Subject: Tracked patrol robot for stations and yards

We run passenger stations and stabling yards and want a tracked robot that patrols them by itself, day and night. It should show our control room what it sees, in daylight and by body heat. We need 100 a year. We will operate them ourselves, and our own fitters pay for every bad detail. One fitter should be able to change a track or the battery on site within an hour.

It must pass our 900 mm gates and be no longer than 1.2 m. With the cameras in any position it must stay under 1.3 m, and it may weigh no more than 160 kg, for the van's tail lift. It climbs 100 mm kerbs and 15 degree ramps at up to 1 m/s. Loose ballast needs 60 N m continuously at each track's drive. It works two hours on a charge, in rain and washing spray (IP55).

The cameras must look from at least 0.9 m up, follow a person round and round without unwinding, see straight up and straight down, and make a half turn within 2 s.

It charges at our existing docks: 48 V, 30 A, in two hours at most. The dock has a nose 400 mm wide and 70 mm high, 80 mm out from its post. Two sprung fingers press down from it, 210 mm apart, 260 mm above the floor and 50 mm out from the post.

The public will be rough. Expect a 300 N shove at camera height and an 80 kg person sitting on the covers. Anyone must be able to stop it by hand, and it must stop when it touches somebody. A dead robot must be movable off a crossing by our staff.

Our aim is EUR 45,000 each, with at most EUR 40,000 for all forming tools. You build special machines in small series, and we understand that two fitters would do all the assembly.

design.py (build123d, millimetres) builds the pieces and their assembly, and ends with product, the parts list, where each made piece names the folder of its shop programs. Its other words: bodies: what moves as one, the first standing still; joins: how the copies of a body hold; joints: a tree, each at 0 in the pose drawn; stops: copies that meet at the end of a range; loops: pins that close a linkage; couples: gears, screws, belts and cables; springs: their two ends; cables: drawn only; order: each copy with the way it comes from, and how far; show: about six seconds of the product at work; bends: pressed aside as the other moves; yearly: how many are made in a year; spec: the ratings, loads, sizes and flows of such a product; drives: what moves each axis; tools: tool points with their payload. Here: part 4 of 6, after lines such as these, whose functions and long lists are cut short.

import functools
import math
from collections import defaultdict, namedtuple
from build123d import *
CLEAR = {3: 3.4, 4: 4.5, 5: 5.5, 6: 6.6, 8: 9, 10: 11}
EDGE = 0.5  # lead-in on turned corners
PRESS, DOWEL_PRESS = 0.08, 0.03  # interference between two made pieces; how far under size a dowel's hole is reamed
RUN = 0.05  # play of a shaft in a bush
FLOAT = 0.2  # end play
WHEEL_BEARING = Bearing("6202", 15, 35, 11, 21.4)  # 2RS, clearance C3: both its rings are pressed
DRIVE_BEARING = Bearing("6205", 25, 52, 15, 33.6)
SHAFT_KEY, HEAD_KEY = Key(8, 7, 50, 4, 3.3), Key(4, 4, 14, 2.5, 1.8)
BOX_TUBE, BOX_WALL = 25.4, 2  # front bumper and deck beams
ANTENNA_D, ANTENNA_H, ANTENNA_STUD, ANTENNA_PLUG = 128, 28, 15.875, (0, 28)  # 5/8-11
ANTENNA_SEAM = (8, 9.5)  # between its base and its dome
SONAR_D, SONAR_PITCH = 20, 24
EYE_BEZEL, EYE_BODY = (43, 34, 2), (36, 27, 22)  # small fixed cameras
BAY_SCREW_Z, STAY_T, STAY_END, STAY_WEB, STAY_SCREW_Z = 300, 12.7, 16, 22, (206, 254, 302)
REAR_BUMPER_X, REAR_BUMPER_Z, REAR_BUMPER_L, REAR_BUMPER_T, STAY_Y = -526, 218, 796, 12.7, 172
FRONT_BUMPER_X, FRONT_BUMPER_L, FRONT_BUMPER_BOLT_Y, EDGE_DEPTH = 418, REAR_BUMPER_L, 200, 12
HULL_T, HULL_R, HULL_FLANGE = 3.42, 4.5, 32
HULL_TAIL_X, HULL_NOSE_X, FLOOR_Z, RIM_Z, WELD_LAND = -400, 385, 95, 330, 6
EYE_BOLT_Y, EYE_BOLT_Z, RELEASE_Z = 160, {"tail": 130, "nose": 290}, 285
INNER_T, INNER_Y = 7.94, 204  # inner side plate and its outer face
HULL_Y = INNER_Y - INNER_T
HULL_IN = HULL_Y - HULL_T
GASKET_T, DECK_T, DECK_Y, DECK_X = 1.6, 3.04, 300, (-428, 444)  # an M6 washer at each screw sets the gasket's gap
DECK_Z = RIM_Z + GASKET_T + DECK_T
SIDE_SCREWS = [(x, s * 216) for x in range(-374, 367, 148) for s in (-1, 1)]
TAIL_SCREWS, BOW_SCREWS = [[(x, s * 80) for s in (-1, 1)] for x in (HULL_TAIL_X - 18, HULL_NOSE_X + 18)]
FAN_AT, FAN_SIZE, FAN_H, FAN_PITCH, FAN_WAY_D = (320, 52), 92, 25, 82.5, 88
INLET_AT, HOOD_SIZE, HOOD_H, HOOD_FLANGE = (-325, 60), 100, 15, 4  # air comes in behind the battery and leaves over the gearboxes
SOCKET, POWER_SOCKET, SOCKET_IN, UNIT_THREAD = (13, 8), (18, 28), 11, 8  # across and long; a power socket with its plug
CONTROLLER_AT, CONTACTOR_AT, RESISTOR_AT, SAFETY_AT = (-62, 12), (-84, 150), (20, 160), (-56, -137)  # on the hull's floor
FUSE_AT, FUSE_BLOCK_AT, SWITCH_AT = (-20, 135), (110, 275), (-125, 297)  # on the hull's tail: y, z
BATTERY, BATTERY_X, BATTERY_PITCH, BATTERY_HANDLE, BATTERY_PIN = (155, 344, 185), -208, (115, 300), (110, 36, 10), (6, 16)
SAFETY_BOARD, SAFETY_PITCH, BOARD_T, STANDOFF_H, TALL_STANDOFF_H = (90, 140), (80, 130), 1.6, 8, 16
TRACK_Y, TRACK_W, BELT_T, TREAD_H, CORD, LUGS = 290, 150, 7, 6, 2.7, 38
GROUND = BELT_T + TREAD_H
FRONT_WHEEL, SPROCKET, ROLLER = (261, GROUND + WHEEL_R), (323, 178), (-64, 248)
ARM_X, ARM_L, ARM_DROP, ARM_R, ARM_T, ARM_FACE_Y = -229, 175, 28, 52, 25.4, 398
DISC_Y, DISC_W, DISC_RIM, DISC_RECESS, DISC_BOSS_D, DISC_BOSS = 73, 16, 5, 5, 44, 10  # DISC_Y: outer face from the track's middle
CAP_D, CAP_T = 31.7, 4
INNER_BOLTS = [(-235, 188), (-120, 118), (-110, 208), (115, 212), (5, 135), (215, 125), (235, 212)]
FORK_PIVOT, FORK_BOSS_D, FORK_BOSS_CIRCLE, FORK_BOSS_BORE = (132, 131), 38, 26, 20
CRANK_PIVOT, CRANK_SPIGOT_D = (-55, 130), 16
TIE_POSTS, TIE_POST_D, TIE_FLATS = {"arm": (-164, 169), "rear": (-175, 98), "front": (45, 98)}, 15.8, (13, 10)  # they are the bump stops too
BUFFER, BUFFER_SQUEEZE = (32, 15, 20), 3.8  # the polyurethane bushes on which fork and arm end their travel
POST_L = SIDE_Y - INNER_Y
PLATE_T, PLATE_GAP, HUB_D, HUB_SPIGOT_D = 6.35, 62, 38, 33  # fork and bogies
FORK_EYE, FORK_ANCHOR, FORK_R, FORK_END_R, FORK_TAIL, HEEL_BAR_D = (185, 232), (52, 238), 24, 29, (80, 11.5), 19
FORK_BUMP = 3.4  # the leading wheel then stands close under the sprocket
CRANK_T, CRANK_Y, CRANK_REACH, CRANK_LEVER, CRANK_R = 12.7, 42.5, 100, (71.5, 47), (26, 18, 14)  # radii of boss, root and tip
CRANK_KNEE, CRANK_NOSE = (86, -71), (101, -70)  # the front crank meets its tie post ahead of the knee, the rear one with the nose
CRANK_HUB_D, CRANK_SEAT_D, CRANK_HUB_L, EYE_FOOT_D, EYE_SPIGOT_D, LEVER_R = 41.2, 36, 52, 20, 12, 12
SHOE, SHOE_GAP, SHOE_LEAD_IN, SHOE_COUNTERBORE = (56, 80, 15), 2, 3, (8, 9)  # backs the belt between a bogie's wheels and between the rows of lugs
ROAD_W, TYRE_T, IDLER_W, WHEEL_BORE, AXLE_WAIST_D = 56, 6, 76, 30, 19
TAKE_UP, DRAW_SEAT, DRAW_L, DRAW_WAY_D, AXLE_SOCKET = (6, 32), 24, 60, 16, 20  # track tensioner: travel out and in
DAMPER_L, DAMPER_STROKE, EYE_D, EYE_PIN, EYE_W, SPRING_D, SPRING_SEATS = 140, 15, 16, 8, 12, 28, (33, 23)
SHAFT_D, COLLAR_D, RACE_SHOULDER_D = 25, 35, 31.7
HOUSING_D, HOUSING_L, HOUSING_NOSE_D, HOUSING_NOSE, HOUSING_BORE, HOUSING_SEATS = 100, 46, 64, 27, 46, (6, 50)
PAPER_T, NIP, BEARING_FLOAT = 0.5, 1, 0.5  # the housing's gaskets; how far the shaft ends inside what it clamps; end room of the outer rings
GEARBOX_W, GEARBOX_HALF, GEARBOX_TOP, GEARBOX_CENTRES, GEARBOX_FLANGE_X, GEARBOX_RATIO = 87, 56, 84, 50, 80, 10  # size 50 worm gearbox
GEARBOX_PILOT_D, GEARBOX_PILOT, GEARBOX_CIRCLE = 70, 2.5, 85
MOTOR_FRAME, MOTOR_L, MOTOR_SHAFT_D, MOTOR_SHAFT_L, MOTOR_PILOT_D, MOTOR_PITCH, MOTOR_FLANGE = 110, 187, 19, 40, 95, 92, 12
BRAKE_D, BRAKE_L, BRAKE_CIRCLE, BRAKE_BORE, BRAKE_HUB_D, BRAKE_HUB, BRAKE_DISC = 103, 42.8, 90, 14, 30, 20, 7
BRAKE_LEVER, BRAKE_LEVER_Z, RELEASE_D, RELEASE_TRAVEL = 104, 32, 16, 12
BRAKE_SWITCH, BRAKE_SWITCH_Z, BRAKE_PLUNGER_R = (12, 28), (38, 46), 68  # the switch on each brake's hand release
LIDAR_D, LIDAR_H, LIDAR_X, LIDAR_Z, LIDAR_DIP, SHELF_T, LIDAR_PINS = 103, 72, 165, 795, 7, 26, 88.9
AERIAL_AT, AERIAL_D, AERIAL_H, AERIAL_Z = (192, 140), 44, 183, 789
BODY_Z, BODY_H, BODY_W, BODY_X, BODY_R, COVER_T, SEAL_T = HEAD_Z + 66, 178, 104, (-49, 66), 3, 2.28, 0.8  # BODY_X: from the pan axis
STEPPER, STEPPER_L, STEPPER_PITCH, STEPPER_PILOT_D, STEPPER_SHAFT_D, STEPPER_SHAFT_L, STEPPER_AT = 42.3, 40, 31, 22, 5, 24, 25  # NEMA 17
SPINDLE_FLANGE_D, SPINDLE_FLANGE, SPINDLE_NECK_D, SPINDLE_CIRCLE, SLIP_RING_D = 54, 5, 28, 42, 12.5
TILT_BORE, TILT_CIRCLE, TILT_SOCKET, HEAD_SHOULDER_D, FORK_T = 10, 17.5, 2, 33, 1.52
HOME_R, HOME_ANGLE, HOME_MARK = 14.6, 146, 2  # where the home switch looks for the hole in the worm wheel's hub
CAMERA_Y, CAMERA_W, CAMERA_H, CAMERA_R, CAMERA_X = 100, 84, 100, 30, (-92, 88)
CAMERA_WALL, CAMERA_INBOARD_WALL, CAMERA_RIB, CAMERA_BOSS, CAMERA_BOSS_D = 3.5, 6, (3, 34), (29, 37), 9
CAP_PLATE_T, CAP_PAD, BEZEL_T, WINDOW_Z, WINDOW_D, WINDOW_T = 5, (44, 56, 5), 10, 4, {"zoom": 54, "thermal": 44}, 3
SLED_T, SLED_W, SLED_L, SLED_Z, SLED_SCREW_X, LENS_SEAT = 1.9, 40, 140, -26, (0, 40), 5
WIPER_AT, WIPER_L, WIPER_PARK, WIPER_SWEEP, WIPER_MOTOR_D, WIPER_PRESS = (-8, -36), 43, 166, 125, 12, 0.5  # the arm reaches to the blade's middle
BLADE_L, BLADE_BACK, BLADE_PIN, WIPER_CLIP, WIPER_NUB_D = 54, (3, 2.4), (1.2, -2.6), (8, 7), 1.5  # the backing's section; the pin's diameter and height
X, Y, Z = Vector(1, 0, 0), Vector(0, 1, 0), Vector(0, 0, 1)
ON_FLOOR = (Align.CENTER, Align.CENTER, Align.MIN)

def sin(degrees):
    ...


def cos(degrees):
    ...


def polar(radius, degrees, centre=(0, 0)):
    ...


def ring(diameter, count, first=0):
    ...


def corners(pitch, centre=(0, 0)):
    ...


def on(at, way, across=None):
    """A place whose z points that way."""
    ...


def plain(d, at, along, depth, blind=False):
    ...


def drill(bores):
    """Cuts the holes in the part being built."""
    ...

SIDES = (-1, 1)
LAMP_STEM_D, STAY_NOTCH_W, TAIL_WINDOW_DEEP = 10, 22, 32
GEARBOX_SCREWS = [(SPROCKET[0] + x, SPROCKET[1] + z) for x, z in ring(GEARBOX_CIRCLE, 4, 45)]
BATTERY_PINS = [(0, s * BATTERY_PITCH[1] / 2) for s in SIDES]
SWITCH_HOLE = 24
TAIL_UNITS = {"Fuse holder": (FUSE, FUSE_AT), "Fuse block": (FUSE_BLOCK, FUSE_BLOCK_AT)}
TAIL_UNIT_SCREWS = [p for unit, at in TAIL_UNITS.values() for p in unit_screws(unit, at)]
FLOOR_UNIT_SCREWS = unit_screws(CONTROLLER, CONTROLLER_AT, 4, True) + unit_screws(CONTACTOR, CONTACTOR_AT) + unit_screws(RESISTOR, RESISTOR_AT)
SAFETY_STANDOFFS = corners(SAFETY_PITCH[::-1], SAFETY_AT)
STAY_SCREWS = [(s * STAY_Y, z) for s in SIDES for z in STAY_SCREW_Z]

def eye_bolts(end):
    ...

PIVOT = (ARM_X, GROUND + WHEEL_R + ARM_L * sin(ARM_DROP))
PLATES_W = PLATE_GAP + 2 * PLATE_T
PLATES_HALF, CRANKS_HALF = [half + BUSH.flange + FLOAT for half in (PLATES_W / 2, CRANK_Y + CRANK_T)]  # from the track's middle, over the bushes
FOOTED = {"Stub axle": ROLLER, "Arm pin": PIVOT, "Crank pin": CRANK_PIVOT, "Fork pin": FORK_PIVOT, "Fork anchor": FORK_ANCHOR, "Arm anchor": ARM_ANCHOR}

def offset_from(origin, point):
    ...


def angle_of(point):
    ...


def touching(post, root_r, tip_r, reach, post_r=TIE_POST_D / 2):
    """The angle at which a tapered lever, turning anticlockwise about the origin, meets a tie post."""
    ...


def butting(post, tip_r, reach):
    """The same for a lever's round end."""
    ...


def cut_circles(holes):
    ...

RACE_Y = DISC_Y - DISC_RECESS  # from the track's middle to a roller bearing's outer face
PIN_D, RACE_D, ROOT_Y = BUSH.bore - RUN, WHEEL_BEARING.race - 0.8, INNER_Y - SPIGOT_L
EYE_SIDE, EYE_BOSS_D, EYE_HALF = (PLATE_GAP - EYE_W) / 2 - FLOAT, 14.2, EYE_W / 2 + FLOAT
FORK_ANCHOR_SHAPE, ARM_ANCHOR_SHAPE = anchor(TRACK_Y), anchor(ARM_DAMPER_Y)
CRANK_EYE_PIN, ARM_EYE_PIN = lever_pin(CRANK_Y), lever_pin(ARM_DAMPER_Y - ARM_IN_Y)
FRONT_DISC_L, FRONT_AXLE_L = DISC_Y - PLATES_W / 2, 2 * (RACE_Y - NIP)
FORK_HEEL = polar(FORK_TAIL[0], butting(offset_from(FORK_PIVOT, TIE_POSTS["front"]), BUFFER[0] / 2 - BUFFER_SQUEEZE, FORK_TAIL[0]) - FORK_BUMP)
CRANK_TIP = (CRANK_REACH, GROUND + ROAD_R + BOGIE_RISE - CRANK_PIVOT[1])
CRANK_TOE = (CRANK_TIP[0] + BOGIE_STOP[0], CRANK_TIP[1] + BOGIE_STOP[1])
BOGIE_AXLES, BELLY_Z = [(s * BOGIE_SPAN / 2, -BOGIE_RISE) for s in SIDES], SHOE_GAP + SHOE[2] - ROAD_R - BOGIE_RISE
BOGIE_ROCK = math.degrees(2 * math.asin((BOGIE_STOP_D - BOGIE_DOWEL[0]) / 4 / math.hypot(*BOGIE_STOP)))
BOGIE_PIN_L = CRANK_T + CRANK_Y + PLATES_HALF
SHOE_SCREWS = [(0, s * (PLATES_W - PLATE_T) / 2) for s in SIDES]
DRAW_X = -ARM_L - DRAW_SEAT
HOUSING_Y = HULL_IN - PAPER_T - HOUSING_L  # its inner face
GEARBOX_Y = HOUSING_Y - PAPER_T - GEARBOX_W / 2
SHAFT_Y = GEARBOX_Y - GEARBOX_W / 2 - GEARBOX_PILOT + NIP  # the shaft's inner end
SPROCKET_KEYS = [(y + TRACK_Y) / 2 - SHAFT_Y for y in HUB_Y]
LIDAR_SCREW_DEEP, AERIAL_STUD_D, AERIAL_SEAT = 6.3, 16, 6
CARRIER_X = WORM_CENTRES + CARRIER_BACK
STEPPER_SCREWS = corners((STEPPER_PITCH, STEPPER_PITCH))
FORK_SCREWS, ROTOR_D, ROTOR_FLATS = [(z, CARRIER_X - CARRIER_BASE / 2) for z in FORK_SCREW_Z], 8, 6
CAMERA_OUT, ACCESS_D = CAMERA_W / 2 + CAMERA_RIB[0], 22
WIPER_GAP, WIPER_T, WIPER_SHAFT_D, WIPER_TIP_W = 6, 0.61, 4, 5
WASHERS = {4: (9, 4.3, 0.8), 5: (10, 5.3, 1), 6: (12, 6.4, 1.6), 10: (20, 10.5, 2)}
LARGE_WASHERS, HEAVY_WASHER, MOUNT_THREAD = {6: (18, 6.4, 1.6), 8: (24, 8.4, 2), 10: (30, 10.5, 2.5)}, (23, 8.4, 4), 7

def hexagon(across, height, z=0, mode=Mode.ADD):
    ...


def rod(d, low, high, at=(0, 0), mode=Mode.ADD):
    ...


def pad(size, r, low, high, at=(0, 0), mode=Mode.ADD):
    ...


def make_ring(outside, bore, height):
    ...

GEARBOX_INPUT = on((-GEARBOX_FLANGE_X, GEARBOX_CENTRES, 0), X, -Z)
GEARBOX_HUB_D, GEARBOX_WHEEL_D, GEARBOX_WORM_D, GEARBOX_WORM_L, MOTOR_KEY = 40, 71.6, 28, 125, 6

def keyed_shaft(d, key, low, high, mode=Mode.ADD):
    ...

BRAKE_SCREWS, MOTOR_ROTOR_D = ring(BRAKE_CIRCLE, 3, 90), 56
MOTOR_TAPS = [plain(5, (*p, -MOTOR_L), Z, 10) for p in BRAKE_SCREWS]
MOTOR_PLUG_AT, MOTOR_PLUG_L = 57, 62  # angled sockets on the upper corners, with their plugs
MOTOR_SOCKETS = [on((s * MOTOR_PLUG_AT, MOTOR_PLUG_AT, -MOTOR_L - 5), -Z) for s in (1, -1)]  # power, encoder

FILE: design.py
def make_motor_case():
    with BuildPart() as case:
        with BuildSketch() as section:
            Rectangle(MOTOR_FRAME, MOTOR_FRAME)
            chamfer(section.vertices(), 28)
        extrude(amount=-MOTOR_L)
        pad((MOTOR_FRAME, MOTOR_FRAME), 8, -MOTOR_FLANGE, 0)
        rod(MOTOR_PILOT_D, 0, 3)
        for socket, d in zip(MOTOR_SOCKETS, (28, 20)):
            x, y, z = socket.position
            rod(d, z, z + MOTOR_PLUG_L, (x, y))
            with Locations(on((x, y, z + MOTOR_PLUG_L - d / 2), (-x, -y, 0))):
                Cylinder(d / 2 - 2, 26, align=ON_FLOOR)
        rod(MOTOR_SHAFT_D + 0.1, -MOTOR_L, 3, mode=Mode.SUBTRACT)
        rod(MOTOR_ROTOR_D + 1, -MOTOR_L + 39.8, -24.8, mode=Mode.SUBTRACT)
        drill(MOTOR_TAPS + [plain(CLEAR[8], (*p, 0), -Z, MOTOR_FLANGE) for p in corners((MOTOR_PITCH, MOTOR_PITCH))])
    return case.part


def make_motor_rotor():
    with BuildPart() as rotor:
        rod(MOTOR_SHAFT_D, -MOTOR_L, 6)
        rod(MOTOR_ROTOR_D, -MOTOR_L + 40, -25)
        keyed_shaft(MOTOR_SHAFT_D, MOTOR_KEY, 6, MOTOR_SHAFT_L)
        keyed_shaft(BRAKE_BORE, 5, -MOTOR_L - BRAKE_HUB, -MOTOR_L - 1)
        rod(BRAKE_BORE, -MOTOR_L - 1, -MOTOR_L)
    return rotor.part


YOKE_R, YOKE_W, YOKE_PIN, BOWDEN_STOP = (54, 60), 8, 8, (8, 11)


def yoke_pins(d, inner, mode=Mode.ADD):
    with Locations(*[on((s * inner, 0, BRAKE_LEVER_Z), s * X) for s in SIDES]):
        Cylinder(d / 2, YOKE_R[1] - inner, align=ON_FLOOR, mode=mode)


def make_brake_body():
    """Coil body and armature plate, with the stop for the release cable's sheath, and a switch that only the lever at rest holds shut."""
    with BuildPart() as body:
        rod(BRAKE_D, BRAKE_DISC + FLOAT, BRAKE_L)
        pad((14, BRAKE_LEVER - 34), 2, *BOWDEN_STOP, (0, -BRAKE_LEVER / 2 - 24))
        pad(BRAKE_SWITCH, 1.5, *BRAKE_SWITCH_Z, (0, 6 - BRAKE_PLUNGER_R))
        rod(3, BRAKE_LEVER_Z + YOKE_W / 2 + RUN, BRAKE_SWITCH_Z[0], (0, -BRAKE_PLUNGER_R))
        for p in BRAKE_SCREWS:
            rod(9, 0, BRAKE_L, p)
            rod(5.3, 0, BRAKE_L, p, Mode.SUBTRACT)
        rod(BRAKE_HUB_D + 1, 0, BRAKE_L, mode=Mode.SUBTRACT)
        rod(4.2, *BOWDEN_STOP, (0, -BRAKE_LEVER), Mode.SUBTRACT)
        yoke_pins(YOKE_PIN + 0.1, BRAKE_D / 2 - 8.2, Mode.SUBTRACT)
    return body.part


def make_brake_lever():
    """The hand release: it draws the armature plate off the disc."""
    low, high = [BRAKE_LEVER_Z + s * YOKE_W / 2 for s in SIDES]
    with BuildPart() as lever:
        rod(2 * YOKE_R[1], low, high)
        split(bisect_by=Plane.XZ.offset(-YOKE_PIN), keep=Keep.TOP)
        pad((YOKE_W, BRAKE_LEVER + 5), 2, low, high, (0, -(BRAKE_LEVER + 5) / 2))
        rod(2 * YOKE_R[0], low, high, mode=Mode.SUBTRACT)
        yoke_pins(YOKE_PIN - 0.05, BRAKE_D / 2 - 8)
    return lever.part


RELEASE_DEEP, RELEASE_NUT = 44, (22, 5)


def make_release_body():
    """z = 0 is its panel's front."""
    with BuildPart() as body:
        rod(RELEASE_NUT[0] + 2, 0, 5)
        rod(RELEASE_D, -RELEASE_DEEP, 0)
        rod(8.1, -RELEASE_DEEP, 5, mode=Mode.SUBTRACT)
        rod(12.1, 4 - RELEASE_DEEP, 10 - RELEASE_DEEP + RELEASE_TRAVEL, mode=Mode.SUBTRACT)
    return body.part


def make_release_handle():
    with BuildPart() as handle:
        rod(8, -RELEASE_DEEP, 30)
        rod(12, 4 - RELEASE_DEEP, 10 - RELEASE_DEEP)
        with BuildSketch(Plane.XZ):
            with Locations((0, 34)):
                SlotOverall(70, 12)
        extrude(amount=5, both=True)
        rod(15, 26, 42)  # lock barrel
        pad((6, 1.6), 0.5, 34, 42, mode=Mode.SUBTRACT)
    return handle.part


def make_brake_rotor():
    with BuildPart() as rotor:
        rod(BRAKE_CIRCLE - 11, FLOAT / 2, BRAKE_DISC)
        rod(BRAKE_HUB_D, FLOAT / 2, BRAKE_HUB)
        keyed_shaft(BRAKE_BORE, 5, 0, BRAKE_HUB, Mode.SUBTRACT)
    return rotor.part


# ================================================================ bought units: electrics and sensors
def sockets(unit):
    (length, width, height), step, long = unit.size, (unit.size[0] - 4) / unit.sockets, unit.socket[1]
    if unit.inline:
        return [on((s * (length / 2 + long), 0, height / 2), s * X, Z) for s in SIDES]
    return [Location(((k - (unit.sockets - 1) / 2) * step, SOCKET_IN - width / 2, height + long)) for k in range(unit.sockets)]


def unit_taps(unit):
    return [plain(unit.screw, (*p, 0), Z, UNIT_THREAD) for p in corners(unit.pitch)]


def plugs(places, size=SOCKET):
    with Locations(*places):
        Cylinder(size[0] / 2, size[1], align=(Align.CENTER, Align.CENTER, Align.MAX))
        with Locations((size[0] / 2, 0)):  # key
            Box(2, 2, size[1], align=(Align.CENTER, Align.CENTER, Align.MAX))


def make_unit(unit):
    length, width, height = unit.size
    with BuildPart() as box:
        pad((length, width), 4, 0, height)
        if unit.fins:
            step = (width - 2 * SOCKET_IN - 4) / unit.fins
            with Locations((0, SOCKET_IN, height)), GridLocations(0, step, 1, unit.fins):
                Box(length, step - 3, 16, mode=Mode.SUBTRACT)
        plugs(sockets(unit), unit.socket)
        drill(unit_taps(unit))
    return box.part


BATTERY_TAPS = [plain(6, (*p, 0), Z, 10) for p in corners(BATTERY_PITCH)]
BATTERY_PLUG_Z, HANDLE_Y = BATTERY[2] + 13, 120
BATTERY_SOCKETS = {name: on((s * (BATTERY[0] / 2 - 10), y, BATTERY_PLUG_Z), s * X, Z)  # angled plugs on its top, in sight and reach through the hatch
                   for name, s, y in (("plus", -1, 40), ("tap", -1, 85), ("minus", 1, 56), ("data", 1, 12), ("charge", 1, -150))}


def make_battery():
    span, rise, bar = BATTERY_HANDLE
    with BuildPart() as pack:
        pad(BATTERY[:2], 8, 0, BATTERY[2])
        fillet(pack.edges().group_by(Axis.Z)[-1], 3)
        for s in SIDES:
            with BuildSketch(Plane.XZ.offset(s * HANDLE_Y)):
                with Locations((0, BATTERY[2])):
                    RectangleRounded(span + bar, 2 * rise, 16)
                    RectangleRounded(span - bar, 2 * (rise - bar), 16 - bar, mode=Mode.SUBTRACT)
            extrude(amount=bar / 2, both=True)
        plugs(BATTERY_SOCKETS.values(), POWER_SOCKET)
        for socket in BATTERY_SOCKETS.values():
            x, y, z = (socket * Location((0, 0, -POWER_SOCKET[1]))).position
            rod(POWER_SOCKET[0] + 4, BATTERY[2], z + 11, (x, y))
        drill(BATTERY_TAPS + [plain(BATTERY_PIN[0] + 0.6, (*p, 0), Z, BATTERY_PIN[1]) for p in BATTERY_PINS])
    return pack.part


SWITCH_SOCKETS = [on((s * 13, 26 + POWER_SOCKET[1], -HULL_T - 20), Y, Z) for s in SIDES]


def make_switch_body():
    """Goes through its panel from behind; z = 0 is the panel's front."""
    with BuildPart() as body:
        pad((52, 52), 4, -HULL_T - 40, -HULL_T)
        rod(SWITCH_HOLE, -HULL_T, 12)
        plugs(SWITCH_SOCKETS, POWER_SOCKET)
        rod(14.2, -10, 12, mode=Mode.SUBTRACT)
        rod(20.2, -10, -5.8, mode=Mode.SUBTRACT)
    return body.part


def make_panel_nut(across, height, bore):
    with BuildPart() as nut:
        hexagon(across, height)
        rod(bore, 0, height, mode=Mode.SUBTRACT)
    return nut.part


def make_switch_key():
    with BuildPart() as key:
        rod(14, -9.8, 14)
        rod(20, -9.8, -6)
        pad((22, 7), 3, 14, 34)
    return key.part


def make_fan_frame():
    with BuildPart() as frame:
        pad((FAN_SIZE, FAN_SIZE), 4, 0, FAN_H)
        rod(FAN_SIZE - 3, 0, FAN_H, mode=Mode.SUBTRACT)
        with PolarLocations(0, 3, 90):
            Box(FAN_SIZE / 2 - 1, 3, 3, align=(Align.MIN, Align.CENTER, Align.MIN))
        rod(36, 0, FAN_H - 3)
        with Locations((0, 0, 13)), PolarLocations(29, 7):
            Box(26, 18, 1, rotation=(50, 0, 0))
        drill([plain(4.3, (*p, 0), Z, FAN_H) for p in corners((FAN_PITCH, FAN_PITCH))])
    return frame.part


def make_filter_mat():
    with BuildPart() as mat:
        rod(FAN_WAY_D, 0, HOOD_H - 2)
    return mat.part


def make_hood():
    """A cap over a filter mat, with slots round its side."""
    mat = make_filter_mat()
    with BuildPart() as hood:
        pad((HOOD_SIZE, HOOD_SIZE), 4, 0, HOOD_FLANGE)
        rod(HOOD_SIZE - 2, 0, HOOD_H)
        add(mat, mode=Mode.SUBTRACT)
        with Locations((0, 0, HOOD_FLANGE + 1)), PolarLocations(HOOD_SIZE / 2, 12):
            Box(20, 18, HOOD_H - HOOD_FLANGE - 3, align=ON_FLOOR, mode=Mode.SUBTRACT)
        drill([plain(4.3, (*p, 0), Z, HOOD_FLANGE) for p in corners((FAN_PITCH, FAN_PITCH))])
    return hood.part


def make_safety_edge(length):
    """Lies along y on z = 0."""
    with BuildPart() as edge:
        with BuildSketch(Plane.XZ) as section:
            Rectangle(BOX_TUBE, EDGE_DEPTH, align=(Align.CENTER, Align.MIN))
            fillet(section.vertices().group_by(Axis.Y)[-1], 8)
            with Locations((0, EDGE_DEPTH / 2)):  # the switching chamber
                SlotOverall(14, 5, mode=Mode.SUBTRACT)
        extrude(amount=length / 2, both=True)
        for s in SIDES:  # the rivets of its end pieces
            rod(6, EDGE_DEPTH - 1, EDGE_DEPTH + 0.6, (0, s * (length / 2 - 14)))
    return edge.part


SONAR_DEEP, EYE_TAIL = 18, -EYE_BODY[2]


def make_sonar():
    with BuildPart() as sonar:
        with BuildSketch():
            SlotCenterToCenter(SONAR_PITCH, SONAR_D + 3)
        extrude(amount=1.5)
        for s in SIDES:
            rod(SONAR_D, -SONAR_DEEP, 0, (s * SONAR_PITCH / 2, 0))
            rod(SONAR_D - 4, 0.7, 1.5, (s * SONAR_PITCH / 2, 0), Mode.SUBTRACT)
    return sonar.part


def make_lamp(size):
    with BuildPart() as lamp:
        pad(size[:2], 5, 0, size[2])
        chamfer(lamp.edges().group_by(Axis.Z)[-1], 1)
        rod(LAMP_STEM_D, -12, 0)
    return lamp.part


def make_small_camera():
    with BuildPart() as camera:
        pad(EYE_BEZEL[:2], 3, 0, EYE_BEZEL[2])
        pad(EYE_BODY[:2], 4, EYE_TAIL, 0)
        pad((EYE_BODY[0] - 4, EYE_BODY[1] - 2), 2, -3, EYE_BEZEL[2], mode=Mode.SUBTRACT)
        rod(18, -3, 1)
        rod(11, 0, 1, mode=Mode.SUBTRACT)
        with Locations((0, 0, -3)), GridLocations(25, 7, 2, 3):  # infrared lamps
            Cylinder(2, 2, align=ON_FLOOR)
    return camera.part


def make_speaker():
    with BuildPart() as speaker:
        rod(50, 0, 3)
        with Locations((0, 0, 3)):
            Cone(23, 13, 6, align=ON_FLOOR)
        rod(28, 9, 16)
        Cone(21, 8, 6, align=ON_FLOOR, mode=Mode.SUBTRACT)
    return speaker.part


def make_microphone():
    with BuildPart() as capsule:
        rod(24, 0, 1.5)
        rod(9.7, 0, 4.5)
    return capsule.part


STOP_D, STOP_COLLAR, STOP_HEAD, STOP_RISE, STOP_TRAVEL, STOP_NECK, STOP_DEEP = 22, (29.5, 11), (40, 19), 39, 5, 13, 47


def make_stop_body():
    with BuildPart() as body:
        rod(STOP_COLLAR[0], 0, STOP_COLLAR[1])
        fillet(body.edges().group_by(Axis.Z)[-1], 1.2)
        rod(STOP_D, -STOP_NECK, 0)
        rod(18.3, STOP_COLLAR[1] - STOP_TRAVEL - 1, STOP_COLLAR[1], mode=Mode.SUBTRACT)
    return body.part


def make_stop_head():
    with BuildPart() as head:
        rod(STOP_HEAD[0], STOP_RISE - STOP_HEAD[1], STOP_RISE)
        fillet(head.edges().group_by(Axis.Z)[-1], STOP_HEAD[1] / 2)
        rod(18, STOP_COLLAR[1] - 1, STOP_RISE - 2)
    return head.part


def make_stop_nut():
    """Drawn on a 2 mm panel."""
    with BuildPart() as nut:
        rod(29, -8, -2)
        for p in ring(29, 12):
            rod(2.9, -8, -2, p, Mode.SUBTRACT)
        rod(STOP_D, -8, -2, mode=Mode.SUBTRACT)
    return nut.part


def make_stop_contacts():
    with BuildPart() as contacts:
        pad((STOP_COLLAR[0],) * 2, 2, -STOP_NECK - 6, -STOP_NECK)
        for s in SIDES:
            pad((9.7, 38), 0.5, -STOP_DEEP, -STOP_NECK - 6, (s * 5, 0))
    return contacts.part


def make_antenna():
    with BuildPart() as antenna:
        with BuildSketch(Plane.XZ):
            with BuildLine():
                r = ANTENNA_D / 2
                Polyline((0, ANTENNA_H), (0, 0), (r - 10, 0), (r, 7), (r, 11))
                Spline((r, 11), (r - 14, ANTENNA_H - 6), (0, ANTENNA_H), tangents=((-0.3, 1), (-1, 0)))
            make_face()
            with Locations((r, ANTENNA_SEAM[0])):
                Rectangle(4, ANTENNA_SEAM[1] - ANTENNA_SEAM[0], align=(Align.CENTER, Align.MIN), mode=Mode.SUBTRACT)
        revolve(axis=Axis.Z)
        rod(SOCKET[0], -14, 0, ANTENNA_PLUG)
        rod(ANTENNA_STUD, 0, 16, mode=Mode.SUBTRACT)
    return antenna.part


def make_aerial():
    with BuildPart() as aerial:
        rod(AERIAL_D, 0, AERIAL_H)
        fillet(aerial.edges().group_by(Axis.Z)[-1], 8)
        rod(AERIAL_STUD_D, -18, 0)
    return aerial.part


LIDAR_BAND, LIDAR_GLAND = (19, 57), on((-LIDAR_D / 2 - 3, -3, 13), -X)


def make_lidar_case():
    with BuildPart() as case:
        rod(LIDAR_D, 0, LIDAR_H)
        chamfer(case.edges().group_by(Axis.Z)[-1], 2)
        with Locations((0, 0, LIDAR_BAND[0])):
            add(make_ring(LIDAR_D, LIDAR_D - 8, LIDAR_BAND[1] - LIDAR_BAND[0]), mode=Mode.SUBTRACT)
        with Locations(LIDAR_GLAND):
            Cylinder(5, 6, align=(Align.CENTER, Align.CENTER, Align.MAX))
        drill([plain(6.35, (0, 0, 0), Z, 7), *[plain(4, (0, s * LIDAR_PINS / 2, 0), Z, 5.5) for s in SIDES]])
    return case.part


def make_lidar_window():
    with BuildPart() as window:
        rod(LIDAR_D - 1, *LIDAR_BAND)
        rod(LIDAR_D - 8, *LIDAR_BAND, mode=Mode.SUBTRACT)
    return window.part


STEPPER_TAPS = [plain(3, (*p, 0), -Z, 4.5) for p in STEPPER_SCREWS]


def make_stepper_case():
    with BuildPart() as case:
        with BuildSketch() as section:
            Rectangle(STEPPER, STEPPER)
            chamfer(section.vertices(), 4)
        extrude(amount=-STEPPER_L)
        rod(STEPPER_PILOT_D, 0, 2)
        rod(STEPPER_SHAFT_D + 0.1, -6, 2, mode=Mode.SUBTRACT)
        drill(STEPPER_TAPS)
    return case.part


def flatted_shaft(d, low, high, flat_from):
    rod(d, low, high)
    with Locations((0, d / 2 - 0.5, flat_from)):
        Box(d, d, high - flat_from, align=(Align.CENTER, Align.MIN, Align.MIN), mode=Mode.SUBTRACT)


def make_stepper_shaft():
    with BuildPart() as shaft:
        flatted_shaft(STEPPER_SHAFT_D, -5.8, STEPPER_SHAFT_L, STEPPER_SHAFT_L - 15)
    return shaft.part


SLIP_RING_L, ROTOR_TOP = 20, 11


def make_slip_ring_stator():
    with BuildPart() as stator:
        rod(SLIP_RING_D, -SLIP_RING_L, 0)
        rod(18, 0, 1.5)
        rod(ROTOR_D + 0.1, 3 - SLIP_RING_L, 1.5, mode=Mode.SUBTRACT)
    return stator.part


def make_slip_ring_rotor():
    with BuildPart() as rotor:
        rod(ROTOR_D, 3.2 - SLIP_RING_L, ROTOR_TOP)
        with Locations((0, 0, 2.5)), GridLocations(ROTOR_FLATS + 2, 0, 2, 1):
            Box(2, ROTOR_D, ROTOR_TOP, align=ON_FLOOR, mode=Mode.SUBTRACT)
    return rotor.part


def make_home_switch():
    """Reaches from the carrier over the wheel's face, and sees the hole in its hub."""
    with BuildPart() as switch:
        with BuildSketch():
            Polygon((-20, 6.5), (-12, 6.5), (-10.5, 8.5), (-10.5, 18.5), (7, 30), (7, CARRIER_X - 1), (-20, CARRIER_X - 1), align=None)
            with Locations(*FORK_SCREWS):
                Circle(1.6, mode=Mode.SUBTRACT)
        extrude(amount=BOARD_T)
        rod(2.5, -5, 0, polar(HOME_R, HOME_ANGLE))
        pad((8, 5), 0.5, BOARD_T, BOARD_T + 5, (-8, 30))
    return switch.part


MODULE_BACK, MODULE_FRONT, MODULE_W = -15, 70, 48
MODULE_TAPS = [plain(3, (x, 0, SLED_Z), Z, 5) for x in SLED_SCREW_X]


def make_camera_module(kind):
    """Its lens barrel rests in the bezel's bore."""
    nose = CAMERA_X[1] + SEAL_T + LENS_SEAT
    with BuildPart() as camera:
        pad((MODULE_FRONT - MODULE_BACK, MODULE_W), 3, SLED_Z, 2 * WINDOW_Z - SLED_Z, ((MODULE_FRONT + MODULE_BACK) / 2, 0))
        with Locations(on((MODULE_FRONT, 0, WINDOW_Z), X)):
            Cylinder((WINDOW_D[kind] - 6 - FLOAT) / 2, nose - MODULE_FRONT, align=ON_FLOOR)
        chamfer(camera.faces().sort_by(Axis.X)[-1].edges(), 1.5)
        drill([plain(WINDOW_D[kind] - 12, (nose, 0, WINDOW_Z), -X, 3), *MODULE_TAPS])
    return camera.part


def make_window(kind):
    with BuildPart() as pane:
        rod(WINDOW_D[kind], 0, WINDOW_T)
    return pane.part


def make_blanking_plug():
    with BuildPart() as plug:
        rod(ACCESS_D + 4.5, 0, 1.5)
        rod(ACCESS_D + 0.6, -5, 0)
    return plug.part


def make_cable_bush():
    with BuildPart() as bush:
        rod(TILT_BORE + 1.6, 0, 1)
        rod(TILT_BORE + PRESS, -CAMERA_INBOARD_WALL + TILT_SOCKET, 0)
        rod(TILT_BORE - 1.4, -CAMERA_INBOARD_WALL, 1, mode=Mode.SUBTRACT)
    return bush.part


def make_wiper_motor():
    with BuildPart() as case:
        rod(WIPER_MOTOR_D, -32, 0)
        rod(WIPER_MOTOR_D - 4.05, 0, BEZEL_T)
        rod(WIPER_SHAFT_D + 0.1, -6, BEZEL_T, mode=Mode.SUBTRACT)
    return case.part


WIPER_SHAFT_END = BEZEL_T + WIPER_GAP + 4

def make_wiper_shaft():
    with BuildPart() as shaft:
        flatted_shaft(WIPER_SHAFT_D, -5.8, WIPER_SHAFT_END, BEZEL_T + WIPER_GAP)
    return shaft.part


# The parts of the wiper's blade have their origin over its middle, on the arm's underside.
BLADE_PIVOT, BLADE_ROOT = on((0, 0, BLADE_PIN[1]), Y), BLADE_PIN[1] - BLADE_BACK[1] / 2


def make_wiper_blade():
    """Drawn free: the window lifts it, and the arm with it."""
    with BuildPart() as blade:
        with BuildSketch(Plane.YZ):
            half, lip = BLADE_BACK[0] / 2, -WIPER_PRESS - WIPER_GAP
            Polygon((-half, BLADE_ROOT), (-0.3, lip), (0.3, lip), (half, BLADE_ROOT), align=None)
        extrude(amount=BLADE_L / 2, both=True)
    return blade.part


def make_wiper_backing():
    """Rocks on the clip's pin, so that the rubber bears evenly from end to end."""
    half = [(BLADE_L / 2, BLADE_ROOT), (BLADE_L / 2, BLADE_ROOT + BLADE_BACK[1] / 2), (WIPER_CLIP[0] / 4, BLADE_ROOT + BLADE_BACK[1])]
    with BuildPart() as backing:
        with BuildSketch(Plane.XZ):
            Polygon(*half, *[(-x, z) for x, z in half[::-1]], align=None)
            cut_circles([((0, BLADE_PIN[1]), BLADE_PIN[0] + 0.1)])
        extrude(amount=BLADE_BACK[0] / 2, both=True)
    return backing.part


def make_wiper_clip():
    (length, width), wall = WIPER_CLIP, 0.8
    with BuildPart() as clip:
        pad(WIPER_CLIP, 0.5, BLADE_ROOT, WIPER_T + wall)
        with Locations((0, 0, -wall)):
            Box(length, BLADE_BACK[0] + FLOAT, WIPER_GAP, align=(Align.CENTER, Align.CENTER, Align.MAX), mode=Mode.SUBTRACT)
        Box(length, WIPER_TIP_W + 0.1, WIPER_T, align=ON_FLOOR, mode=Mode.SUBTRACT)
        rod(WIPER_NUB_D, 0, WIPER_T / 2)
        with Locations(BLADE_PIVOT):
            Cylinder(BLADE_PIN[0] / 2, width)
    return clip.part


# ================================================================ putting it together
PLACES, BODIES, STANDARD = defaultdict(list), defaultdict(list, hull=[]), {}
JOINS, JOINTS, STOPS_AT, BENDS, LOOPS, COUPLES, SPRINGS, DRIVES = [], [], [], [], [], [], [], []
FASTENERS = {"ISO7380": "Button screw", "ISO4762": "Cap screw", "ISO10642": "Countersunk screw", "ISO4026": "Set screw", "ISO4017": "Hexagon bolt",
             "ISO4032": "Nut", "ISO10511": "Lock nut", "ISO4035": "Thin nut", "ISO7089": "Washer", "CLINCH": "Clinch nut"}
BUTTON, CAP, SUNK, SET = "ISO7380", "ISO4762", "ISO10642", "ISO4026"
HAND = {-1: "right", 1: "left"}
HERE, FLIP = Location(), Location((0, 0, 0), (180, 0, 0))


def xyz(vector):
    return [round(v, 4) + 0 for v in vector]


def up(z, at=(0, 0)):
    return Location((*at, z))


def down(z, at=(0, 0)):
    return up(z, at) * FLIP


def heading(place, way=Z):
    return (place * Location(way)).position - place.position


def standard(kind, size, length=None):
    """From M6 up class 10.9, plated; below that A2. Every thread is set in a locking sealant, which also shuts the holes in hull and head; it isn't drawn"""
    code = f"M{size}x{length}" if length else f"M{size}"
    STANDARD[f"{FASTENERS[kind]} {code}"] = {"bought": f"{kind} {code}", "finish": "zinc steel" if size >= 6 else "stainless steel"}
    return f"{FASTENERS[kind]} {code}"


def joint(name, kind, on_body, place, **more):
    JOINTS.append({"name": name, "type": kind, "on": on_body, "moves": name, "at": xyz(place.position), "axis": xyz(heading(place)), **more})
    return name


class Bench:
    """A subassembly as it is built: its frame in the robot, the body that it moves with, and its steps."""

    def __init__(self, body="hull", frame=HERE):
        self.body, self.frame, self.steps = body, frame, []

    def step(self, names, move, then=(), **more):
        way = {"path": [xyz(m) for m in (move, *then)]} if then else {"from": xyz(move.normalized()), "travel": round(move.length, 1)}
        self.steps.append({"put": names, **(more or way)})

    def copy(self, piece, place, body=None):
        PLACES[piece].append(self.frame * place)
        BODIES[body or self.body].append(f"{piece}-{len(PLACES[piece])}")
        return BODIES[body or self.body][-1]

    def put(self, piece, place=HERE, way=Z * 40, then=(), body=None, **joins):
        """One copy, which comes from `way` in its own frame, and before that along `then` in the robot's."""
        name = self.copy(piece, place, body)
        self.step([name], heading(self.frame * place, way), then)
        JOINS.extend([name, other, how] for how, others in joins.items() for other in ([others] if isinstance(others, str) else others))
        return name

    def unit(self, parts, place, way=Z * 40, then=()):
        """The parts of one bought unit, each with its body and, if it has one, its place in the unit."""
        names = [self.copy(piece, place * (offset[0] if offset else HERE), body) for piece, body, *offset in parts]
        self.step(names, heading(self.frame * place, way), then)
        return names

    def many(self, piece, places, travel=20, then=(), body=None, **joins):
        """Copies that come down their own z; those that come from one side are one step."""
        names = []
        for place in places:
            names.append(self.put(piece, place, Z * travel, then, body, **joins))
            if len(names) > 1 and {**self.steps[-1], "put": 0} == {**self.steps[-2], "put": 0}:
                self.steps.pop()
                self.steps[-1]["put"].append(names[-1])
        return names

    def screws(self, kind, size, length, places, then=(), body=None):
        return self.many(standard(kind, size, length), places, length + 3, then, body)

    def washered(self, size, length, places):
        """Button screws on large washers."""
        self.many(f"Large washer M{size}", places, 10)
        self.screws(BUTTON, size, length, [place * up(LARGE_WASHERS[size][2]) for place in places])

    def bolts(self, kind, size, length, places, grip, travel=0):
        self.many(standard(kind, size, length), places, travel or length + 3)
        self.many(standard("ISO10511", size), [place * down(-grip) for place in places], length - grip + 3)

    def bearing(self, bearing, place, inner, outer, housing=None, shaft=None, way=Z * 30):
        rings = self.unit([(f"Bearing {bearing.name} inner ring", inner), (f"Bearing {bearing.name} outer ring", outer)], place, way)
        JOINS.extend([ring, seat, "press"] for ring, seat in zip(rings, (shaft, housing)) if seat)
        return rings

    def fit(self, name, other, move, then=()):
        self.steps.append({"group": name, "steps": other.steps})
        self.step([f"@{name}"], move, then)


def outward(s, at, y):
    return on((at[0], s * y, at[1]), s * Y, X)


def inward(s, at, y):
    return on((at[0], s * y, at[1]), -s * Y, X)


def upright(s, y, thickness=0, at=(0, 0), angle=0):
    """A plate drawn in side view, from y outward."""
    return Location((at[0], s * (y + thickness * (s > 0)), at[1]), (90, 0, angle))


def on_tail(at, out=HULL_T):
    return on((HULL_TAIL_X + out, *at), X, Y)


def on_deck(at):
    return up(DECK_Z, at)


def under_deck(at):
    return down(DECK_Z - DECK_T, at)


# ---------------------------------------------------------------- hull
BATTERY_PLACE, SWITCH_PLACE = up(FLOOR_Z + HULL_T, (BATTERY_X, 0)), on((HULL_TAIL_X, *SWITCH_AT), -X, Y)
FLOOR_UNITS = {piece: Location((*at, FLOOR_Z + HULL_T), (0, 0, turn))
               for piece, at, turn in (("Motor controller", CONTROLLER_AT, 90), ("Contactor", CONTACTOR_AT, 0), ("Precharge resistor", RESISTOR_AT, 0))}
SAFETY_PLACE, RELEASE_PLACE = Location((*SAFETY_AT, FLOOR_Z + TALL_STANDOFF_H), (0, 0, 90)), on((HULL_NOSE_X, 0, RELEASE_Z), X, Y)


def build_hull(robot):
    tub = robot.put("Hull tub")  # the welds also fill the corners' reliefs, and are dressed level with the flanges; no bead is drawn
    nose, tail = robot.put("Hull nose", way=X * 80, weld=tub), robot.put("Hull tail", way=-X * 80, weld=tub)
    for sheet, places in ((tub, SIDE_SCREWS), (tail, TAIL_SCREWS), (nose, BOW_SCREWS)):
        robot.many(standard("CLINCH", 5), [down(RIM_Z - HULL_T, p) for p in places], press=sheet)
    robot.many("Tall standoff", [up(FLOOR_Z, p) for p in SAFETY_STANDOFFS], -20, press=tub)
    robot.many("Battery pin", [up(FLOOR_Z, (BATTERY_X, y)) for _, y in BATTERY_PINS], press=tub)
    for s in SIDES:
        robot.put("Bumper stay", upright(s, STAY_Y - STAY_T / 2, STAY_T), -X * 20)
    robot.screws(BUTTON, 6, 16, [on_tail(p) for p in STAY_SCREWS])
    for end, x, way in (("tail", HULL_TAIL_X, -X), ("nose", HULL_NOSE_X, X)):
        eyes = [on((x, *p), way, Z) for p in eye_bolts(end)]
        robot.many("Eye bolt", eyes)
        robot.many("Large washer M8", [p * down(-HULL_T) for p in eyes], 12)
        robot.many(standard("ISO4032", 8), [p * down(-HULL_T - LARGE_WASHERS[8][2]) for p in eyes], 12)


def build_power(robot):
    """All of it lies inside the hull, but the main switch and the brake release reach out through its tail and nose."""
    lift = [Z * 300]
    for piece, place in FLOOR_UNITS.items():
        robot.put(piece, place, *lift)
    robot.screws(BUTTON, 5, 10, [down(FLOOR_Z, p) for p in FLOOR_UNIT_SCREWS])
    robot.put("Safety board", SAFETY_PLACE, *lift)
    robot.screws(BUTTON, 3, 6, [SAFETY_PLACE * up(BOARD_T, p) for p in corners(SAFETY_PITCH)])
    for piece, (_, at) in TAIL_UNITS.items():
        robot.put(piece, on_tail(at), Z * 60, lift)
    robot.screws(BUTTON, 5, 10, [on_tail(p, 0) * FLIP for p in TAIL_UNIT_SCREWS])
    joint("main switch", "hinge", "hull", SWITCH_PLACE, range=[0, 90])
    robot.unit([("Main switch", "hull"), ("Main switch key", "main switch")], SWITCH_PLACE, -Z * 100, lift)
    robot.put("Main switch nut", SWITCH_PLACE, Z * 50)
    robot.unit([("Release body", "hull"), ("Release handle", joint("brake release", "slide", "hull", RELEASE_PLACE, range=[0, RELEASE_TRAVEL]))], RELEASE_PLACE, Z * 60)
    robot.put("Release nut", RELEASE_PLACE * down(-HULL_T), Z * 50)


# ---------------------------------------------------------------- running gear
def build_frame(robot, s):
    """Every screw that holds a pin is reached from inside the hull."""
    robot.put("Inner plate", upright(s, HULL_Y, INNER_T), -s * Z * 40)
    robot.screws(BUTTON, 6, 10, [inward(s, p, HULL_IN) for p in INNER_BOLTS])
    pins = {piece: robot.put(piece, outward(s, at, ROOT_Y)) for piece, at in FOOTED.items()}
    robot.washered(10, 25, [inward(s, p, HULL_IN) for p in FOOTED.values()])
    robot.screws(SET, 8, 20, [outward(s, p, HULL_Y + 0.6) * up(20) for p in TIE_POSTS.values()])
    posts = dict(zip(TIE_POSTS, robot.many("Tie post", [outward(s, p, INNER_Y) for p in TIE_POSTS.values()])))
    return pins | posts | {"buffer": robot.put("Buffer", outward(s, TIE_POSTS["arm"], INNER_Y), Z * (POST_L + 5), press=posts["arm"])}


def end_cap(bench, place, body=None):
    bench.put("End cap", place, Z * 10, body=body)
    bench.screws(BUTTON, 10, 20, [place * up(CAP_T)], body=body)


def motor_place(s):
    return upright(s, GEARBOX_Y, at=SPROCKET) * GEARBOX_INPUT


def brake_place(s):
    return motor_place(s) * Location((0, 0, -MOTOR_L), (0, 180, 0))


def shaft_key(s, z):
    return outward(s, SPROCKET, SHAFT_Y) * on((SHAFT_D / 2 - SHAFT_KEY.seat, 0, z), X, Z)


def build_drive(robot, s):
    """Up to the sprocket's inner half; the outer one follows the track."""
    hand, axis, shaft = HAND[s], outward(s, SPROCKET, HOUSING_Y), outward(s, SPROCKET, SHAFT_Y)
    drive, rotor = joint(f"{hand} drive", "hinge", "hull", on(axis.position, Y)), joint(f"{hand} motor", "hinge", "hull", motor_place(s))
    bench = Bench(frame=axis)
    housing = bench.put("Bearing housing")
    first, _ = bench.bearing(DRIVE_BEARING, up(HOUSING_SEATS[0]), drive, "hull", housing, way=-Z * 30)
    bench.put("Bearing spacer", up(HOUSING_SEATS[0] + DRIVE_BEARING.width), Z * 60, body=drive)
    second, _ = bench.bearing(DRIVE_BEARING, up(HOUSING_SEATS[1]), drive, "hull", housing)
    bench.put("Drive seal", down(HOUSING_L + HOUSING_NOSE), -Z * 20, press=housing)
    bench.many("Housing gasket", [up(HOUSING_L), down(0)], 40)
    bench.put("Gearbox spacer", up(GEARBOX_PILOT - PAPER_T), -Z * 20, body=drive)
    robot.fit(f"{hand} bearing housing", bench, -s * Y * 40, [Z * 250])

    bench, swing = Bench(), math.degrees(1 / BRAKE_LEVER)
    _, _, worm = gearbox = bench.unit([("Gearbox case", "hull"), ("Gearbox output", drive), ("Gearbox input", rotor, GEARBOX_INPUT)], upright(s, GEARBOX_Y, at=SPROCKET))
    motor = bench.unit([("Motor case", "hull"), ("Motor rotor", rotor)], motor_place(s), -Z * 60)
    for p in corners((MOTOR_PITCH, MOTOR_PITCH)):
        bench.screws(CAP, 8, 25, [motor_place(s) * down(-MOTOR_FLANGE, p)], [heading(motor_place(s), Vector(p))])
    yoke = joint(f"{hand} brake lever", "hinge", "hull", brake_place(s) * on((0, 0, BRAKE_LEVER_Z), X), range=[0, round(swing * RELEASE_TRAVEL, 1)])
    bench.unit([("Brake body", "hull"), ("Brake rotor", rotor), ("Brake lever", yoke)], brake_place(s))
    bench.screws(CAP, 5, 50, [brake_place(s) * up(BRAKE_L, p) for p in BRAKE_SCREWS])
    robot.fit(f"{hand} motor", bench, -s * Y * 6, [-X * 10, Z * 250])
    robot.screws(BUTTON, 8, 70, [outward(s, p, INNER_Y) for p in GEARBOX_SCREWS])
    COUPLES.append({"follows": rotor, "drive": drive, "ratio": GEARBOX_RATIO, "between": [worm, gearbox[1]], "unit": True})
    COUPLES.append({"follows": yoke, "drive": "brake release", "ratio": round(swing, 2), "cable": True})
    DRIVES.append({"joint": drive, "by": motor, "rated": 60, "peak": 150, "speed": 900, "brake": True})

    robot.put("Drive shaft", shaft, Z * 350, body=drive, press=[first, second])
    robot.put("Shaft key", shaft_key(s, SHAFT_KEY.length / 2 + 4), -X * 60, [Z * 250], drive)
    end_cap(robot, shaft * down(-NIP), drive)
    robot.put("Shaft key", shaft_key(s, SPROCKET_KEYS[0]), Z * 20, body=drive)
    return drive, robot.put("Sprocket", outward(s, SPROCKET, TRACK_Y - DISC_Y), Z * 160, body=drive)


def swivel(s, name, carrier, at, **more):
    """A hinge across the track."""
    return joint(f"{HAND[s]} {name}", "hinge", carrier, on((at[0], s * TRACK_Y, at[1]), Y), **more)


def build_roller(robot, s):
    wheel = swivel(s, "roller", "hull", ROLLER)
    bench = Bench(wheel, outward(s, ROLLER, TRACK_Y))
    tube = bench.put("Wheel tube", up(DISC_W - DISC_Y))
    for face in (up(-DISC_Y), down(DISC_Y)):
        disc = bench.put("Roller disc", face, -Z * 20, press=tube)
        if face.position.Z > 0:
            bench.put("Wheel spacer", up(WHEEL_BEARING.width - RACE_Y), Z * 140, body="hull")
        bench.bearing(WHEEL_BEARING, face * up(DISC_RECESS), "hull", wheel, disc, way=-Z * 20)
    robot.fit(wheel, bench, s * Y * 160)
    robot.put(standard("ISO7089", 10), outward(s, ROLLER, TRACK_Y + RACE_Y), Z * 10)
    robot.screws(BUTTON, 10, 16, [outward(s, ROLLER, TRACK_Y + RACE_Y + WASHERS[10][2])])
    return wheel, disc


def build_wheel(name, carrier, axle, piece, width, middle, start):
    """A wheel on two bearings, pressed onto its axle; `start` runs from the axle's end to the wheel's middle."""
    wheel = joint(name, "hinge", carrier, on(middle.position, Y))
    bench = Bench(wheel, middle)
    rim = tread = bench.put(piece, up(-width / 2))
    if piece == "Road wheel":
        tread = bench.put("Tyre", up(-width / 2), Z * 70, glue=rim)
    shaft = bench.put(axle, up(-start), Z * 140, body=carrier)
    for face in (up(-width / 2), down(width / 2)):
        bench.bearing(WHEEL_BEARING, face, carrier, wheel, rim, shaft, -Z * 90)
    return bench, (wheel, tread)


def build_damper(bench, base, carrier, anchor, eye, y, spring, way):
    """Hangs a coil-over between an anchor on one body and an eye on another; returns its rod and its tube."""
    start, end = Vector(anchor[0], y, anchor[1]), Vector(eye[0], y, eye[1])
    place, length = on(start, end - start, Y.cross(end - start)), math.dist(eye, anchor)
    tube = joint(f"{carrier} damper", "hinge", base, on(start, Y), range=[-25, 25])
    piston = joint(f"{carrier} damper rod", "slide", tube, place, range=[round(DAMPER_L - length + k * DAMPER_STROKE, 2) for k in SIDES])
    parts = [bench.copy("Damper body", place, tube), bench.copy("Damper rod", place * up(length), piston), bench.copy(spring, place * up(SPRING_SEATS[1]), tube)]
    bench.step(parts, way)
    LOOPS.append({"between": [piston, carrier], "at": xyz(end), "axis": xyz(Y)})
    SPRINGS.append({"copy": parts[2], "from": [tube, xyz((place * up(SPRING_SEATS[1])).position)], "to": [piston, xyz((place * up(length - SPRING_SEATS[0])).position)]})
    return parts[1::-1]


def set_travel(name, pivot, eye, anchor, damper, bump, meeting):
    """The damper's piston ends a lever's travel one way, and a tie post the other."""
    lever, base = math.dist(eye, pivot), math.dist(pivot, anchor)

    def spread(eyes):
        return math.degrees(math.acos((lever ** 2 + base ** 2 - eyes ** 2) / (2 * lever * base)))

    sense = math.copysign(1, (Vector(anchor) - Vector(pivot)).cross(Vector(eye) - Vector(pivot)).Z)
    ends = {round(sense * (spread(math.dist(eye, anchor)) - spread(DAMPER_L + DAMPER_STROKE)), 1): damper, round(sense * bump, 1): meeting}
    next(hinge for hinge in JOINTS if hinge["name"] == name)["range"] = sorted(ends)
    STOPS_AT.extend({"joint": name, "at": angle, "between": pair} for angle, pair in ends.items() if pair)


def clip_on(bench, pin, shape, body=None):
    """From below."""
    groove = pin * up(shape.steps[-3][1] + 0.05)
    bench.put("E-clip", on(groove.position, heading(groove), -Z), X * 15, body=body)


def build_bogie(s, name, crank, at):
    """Returns it with its inner and outer plate, and its wheels."""
    bogie = swivel(s, f"{name} bogie", crank, at, range=[round(k * BOGIE_ROCK, 1) for k in SIDES], holds_by="load")
    bench, wheels, (inner, outer) = Bench(bogie), [], [TRACK_Y + k * PLATES_W / 2 for k in SIDES]
    plates, axles = [bench.put("Bogie plate", upright(s, inner, PLATE_T, at))], [(at[0] + x, at[1] + z) for x, z in BOGIE_AXLES]
    for axle, end in zip(axles, ("rear", "front")):
        group, wheel = build_wheel(f"{bogie} {end} wheel", bogie, "Road axle", "Road wheel", ROAD_W, outward(s, axle, TRACK_Y), PLATE_GAP / 2)
        bench.fit(wheel[0], group, s * Y * 40)
        wheels.append(wheel)
    plates.append(bench.put("Bogie plate", upright(s, outer - PLATE_T, PLATE_T, at), -s * Z * 20))
    for plate, face, y in zip(plates, (inward, outward), (inner, outer)):
        bench.screws(BUTTON, 8, 20, [face(s, p, y) for p in axles])
        bench.put("Bogie bush", face(s, at, y), Z * 20, press=plate)
    sole = up(GROUND + SHOE_GAP, (at[0], s * TRACK_Y))
    bench.put("Bogie shoe", sole, -Z * 20)
    bench.screws(CAP, 4, 12, [sole * down(SHOE_COUNTERBORE[1], p) for p in SHOE_SCREWS])
    return bench, plates, wheels


def on_crank(k, at):
    """k is 1 for the front crank, which lies inboard, and -1 for the rear one."""
    return CRANK_PIVOT[0] + k * at[0], CRANK_PIVOT[1] + at[1]


def crank_seat(s, k, at, depth):
    """So deep under the crank's far face, looking toward the track's middle."""
    x, z = on_crank(k, at)
    return on((x, s * (TRACK_Y - k * (CRANK_Y + CRANK_T - depth)), z), k * s * Y, X)


def build_cranks(robot, s, posts):
    wheels, levers = [], {}
    for k, end in ((1, "front"), (-1, "rear")):
        crank, seat = swivel(s, f"{end} crank", "hull", CRANK_PIVOT, holds_by="load"), functools.partial(crank_seat, s, k)
        bench = Bench(crank)
        lever = bench.put("Crank", on(seat((0, 0), CRANK_T * (s > 0)).position, -k * Y, k * X))
        hub = bench.put("Crank hub", seat((0, 0), 0), press=lever)
        bench.many("Flanged bush", [seat((0, 0), 0) * FLIP, seat((0, 0), CRANK_HUB_L)], 25, press=hub)
        dowel = bench.put("Bogie dowel", seat(CRANK_TOE, 0), press=lever)
        for pin, at, size, length in (("Crank eye pin", CRANK_LEVER, 6, 16), ("Bogie pin", CRANK_TIP, 8, 20)):
            bench.put(pin, seat(at, 0), press=lever)
            bench.washered(size, length, [seat(at, 0) * FLIP])
        group, plates, road = build_bogie(s, end, crank, on_crank(k, CRANK_TIP))
        bench.fit(group.body, group, k * s * Y * 100)
        bench.washered(8, 20, [seat(CRANK_TIP, BOGIE_PIN_L)])
        STOPS_AT.extend({"joint": group.body, "at": round(n * BOGIE_ROCK, 1), "between": [dowel, plates[k < 0]]} for n in SIDES)
        wheels, levers[k] = wheels + road, (crank, lever, end)
        if k < 0:
            build_damper(bench, crank, levers[1][0], on_crank(k, CRANK_LEVER), on_crank(1, CRANK_LEVER), s * TRACK_Y, "Crank spring", -s * Y * 40)
            clip_on(bench, seat(CRANK_LEVER, 0), CRANK_EYE_PIN)
        robot.fit(crank, bench, s * Y * 160)
    clip_on(robot, crank_seat(s, 1, CRANK_LEVER, 0), CRANK_EYE_PIN, levers[1][0])
    robot.put("Circlip 20", outward(s, CRANK_PIVOT, TRACK_Y + CRANKS_HALF + 0.05), Z * 30, snap=posts["Crank pin"])
    for k, (crank, lever, end) in levers.items():
        x, z = offset_from(CRANK_PIVOT, TIE_POSTS[end])
        bump = min(touching((k * x, z), *CRANK_R[1:], math.hypot(*CRANK_KNEE)) - angle_of(CRANK_KNEE),
                   butting((k * x, z), CRANK_R[2], math.hypot(*CRANK_NOSE)) - angle_of(CRANK_NOSE))
        set_travel(crank, CRANK_PIVOT, on_crank(k, CRANK_LEVER), on_crank(-k, CRANK_LEVER), None, bump, [lever, posts[end]])  # the piston ends the two cranks' drop together
    return wheels


def fit_front_disc(bench, face, wheel):
    disc = bench.put("Front disc", face * down(DISC_Y), -Z * 40, body=wheel)
    bench.put("Heavy washer", face * up(RACE_Y), Z * 10, body=wheel)
    bench.screws(BUTTON, 8, 20, [face * up(RACE_Y + HEAVY_WASHER[2])], body=wheel)
    return disc


def build_fork(robot, s, post):
    """With the front wheel's inner disc; the outer one follows the track."""
    fork = swivel(s, "fork", "hull", FORK_PIVOT, holds_by="load")
    bench, wheel, (inner, outer) = Bench(fork), swivel(s, "front wheel", fork, FRONT_WHEEL), [TRACK_Y + k * PLATES_W / 2 for k in SIDES]
    plate = bench.put("Fork plate", upright(s, inner, PLATE_T, FORK_PIVOT))
    hub, nave = [bench.put(piece, outward(s, at, inner), press=plate) for piece, at in (("Fork hub", FORK_PIVOT), ("Front hub", FRONT_WHEEL))]
    bench.put("Eye pin", outward(s, FORK_EYE, inner + PLATE_T))
    bench.screws(BUTTON, 5, 16, [inward(s, FORK_EYE, inner)])
    heel = FORK_PIVOT[0] + FORK_HEEL[0], FORK_PIVOT[1] + FORK_HEEL[1]
    bar = bench.put("Heel bar", outward(s, heel, inner + PLATE_T))
    bench.screws(BUTTON, 6, 16, [inward(s, heel, inner)])
    buffer = bench.put("Buffer", outward(s, heel, outer - PLATE_T - BUFFER[2] - EDGE), press=bar)
    damper = build_damper(bench, "hull", fork, FORK_ANCHOR, FORK_EYE, s * TRACK_Y, "Fork spring", s * Y * 60)
    bench.put("Eye sleeve", outward(s, FORK_EYE, outer - PLATE_T - EYE_SIDE))
    bench.put("Fork plate", upright(s, outer - PLATE_T, PLATE_T, FORK_PIVOT), -s * Z * 20, press=[hub, nave])
    bench.screws(BUTTON, 5, 16, [outward(s, FORK_EYE, outer)])
    bench.screws(BUTTON, 6, 16, [outward(s, heel, outer)])
    bench.many("Flanged bush", [inward(s, FORK_PIVOT, inner), outward(s, FORK_PIVOT, outer)], 25, press=hub)
    axle = bench.put("Front axle", outward(s, FRONT_WHEEL, TRACK_Y - FRONT_AXLE_L / 2), Z * 120, body=wheel)
    for face in (outward(s, FRONT_WHEEL, inner), inward(s, FRONT_WHEEL, outer)):
        bench.bearing(WHEEL_BEARING, face, wheel, fork, nave, axle, -Z * 50)
    fit_front_disc(bench, inward(s, FRONT_WHEEL, TRACK_Y), wheel)
    robot.fit(fork, bench, s * Y * 180)
    clip_on(robot, outward(s, FORK_ANCHOR, ROOT_Y), FORK_ANCHOR_SHAPE)
    set_travel(fork, FORK_PIVOT, FORK_EYE, FORK_ANCHOR, damper, FORK_BUMP, [buffer, post])
    BENDS.append([buffer, post])
    return wheel


def arm_frame(s, y):
    return on((PIVOT[0], s * y, PIVOT[1]), s * Y, (cos(ARM_DROP), 0, sin(ARM_DROP)))


def draw_bolt(bench, s, y, arm):
    """The outer one is turned with a socket through the arm's tip, the inner one with a spanner from under the hull."""
    bench.screws("ISO4017", 6, DRAW_L, [arm_frame(s, y) * on((DRAW_X, 0, 0), -X, Y)], body=arm)
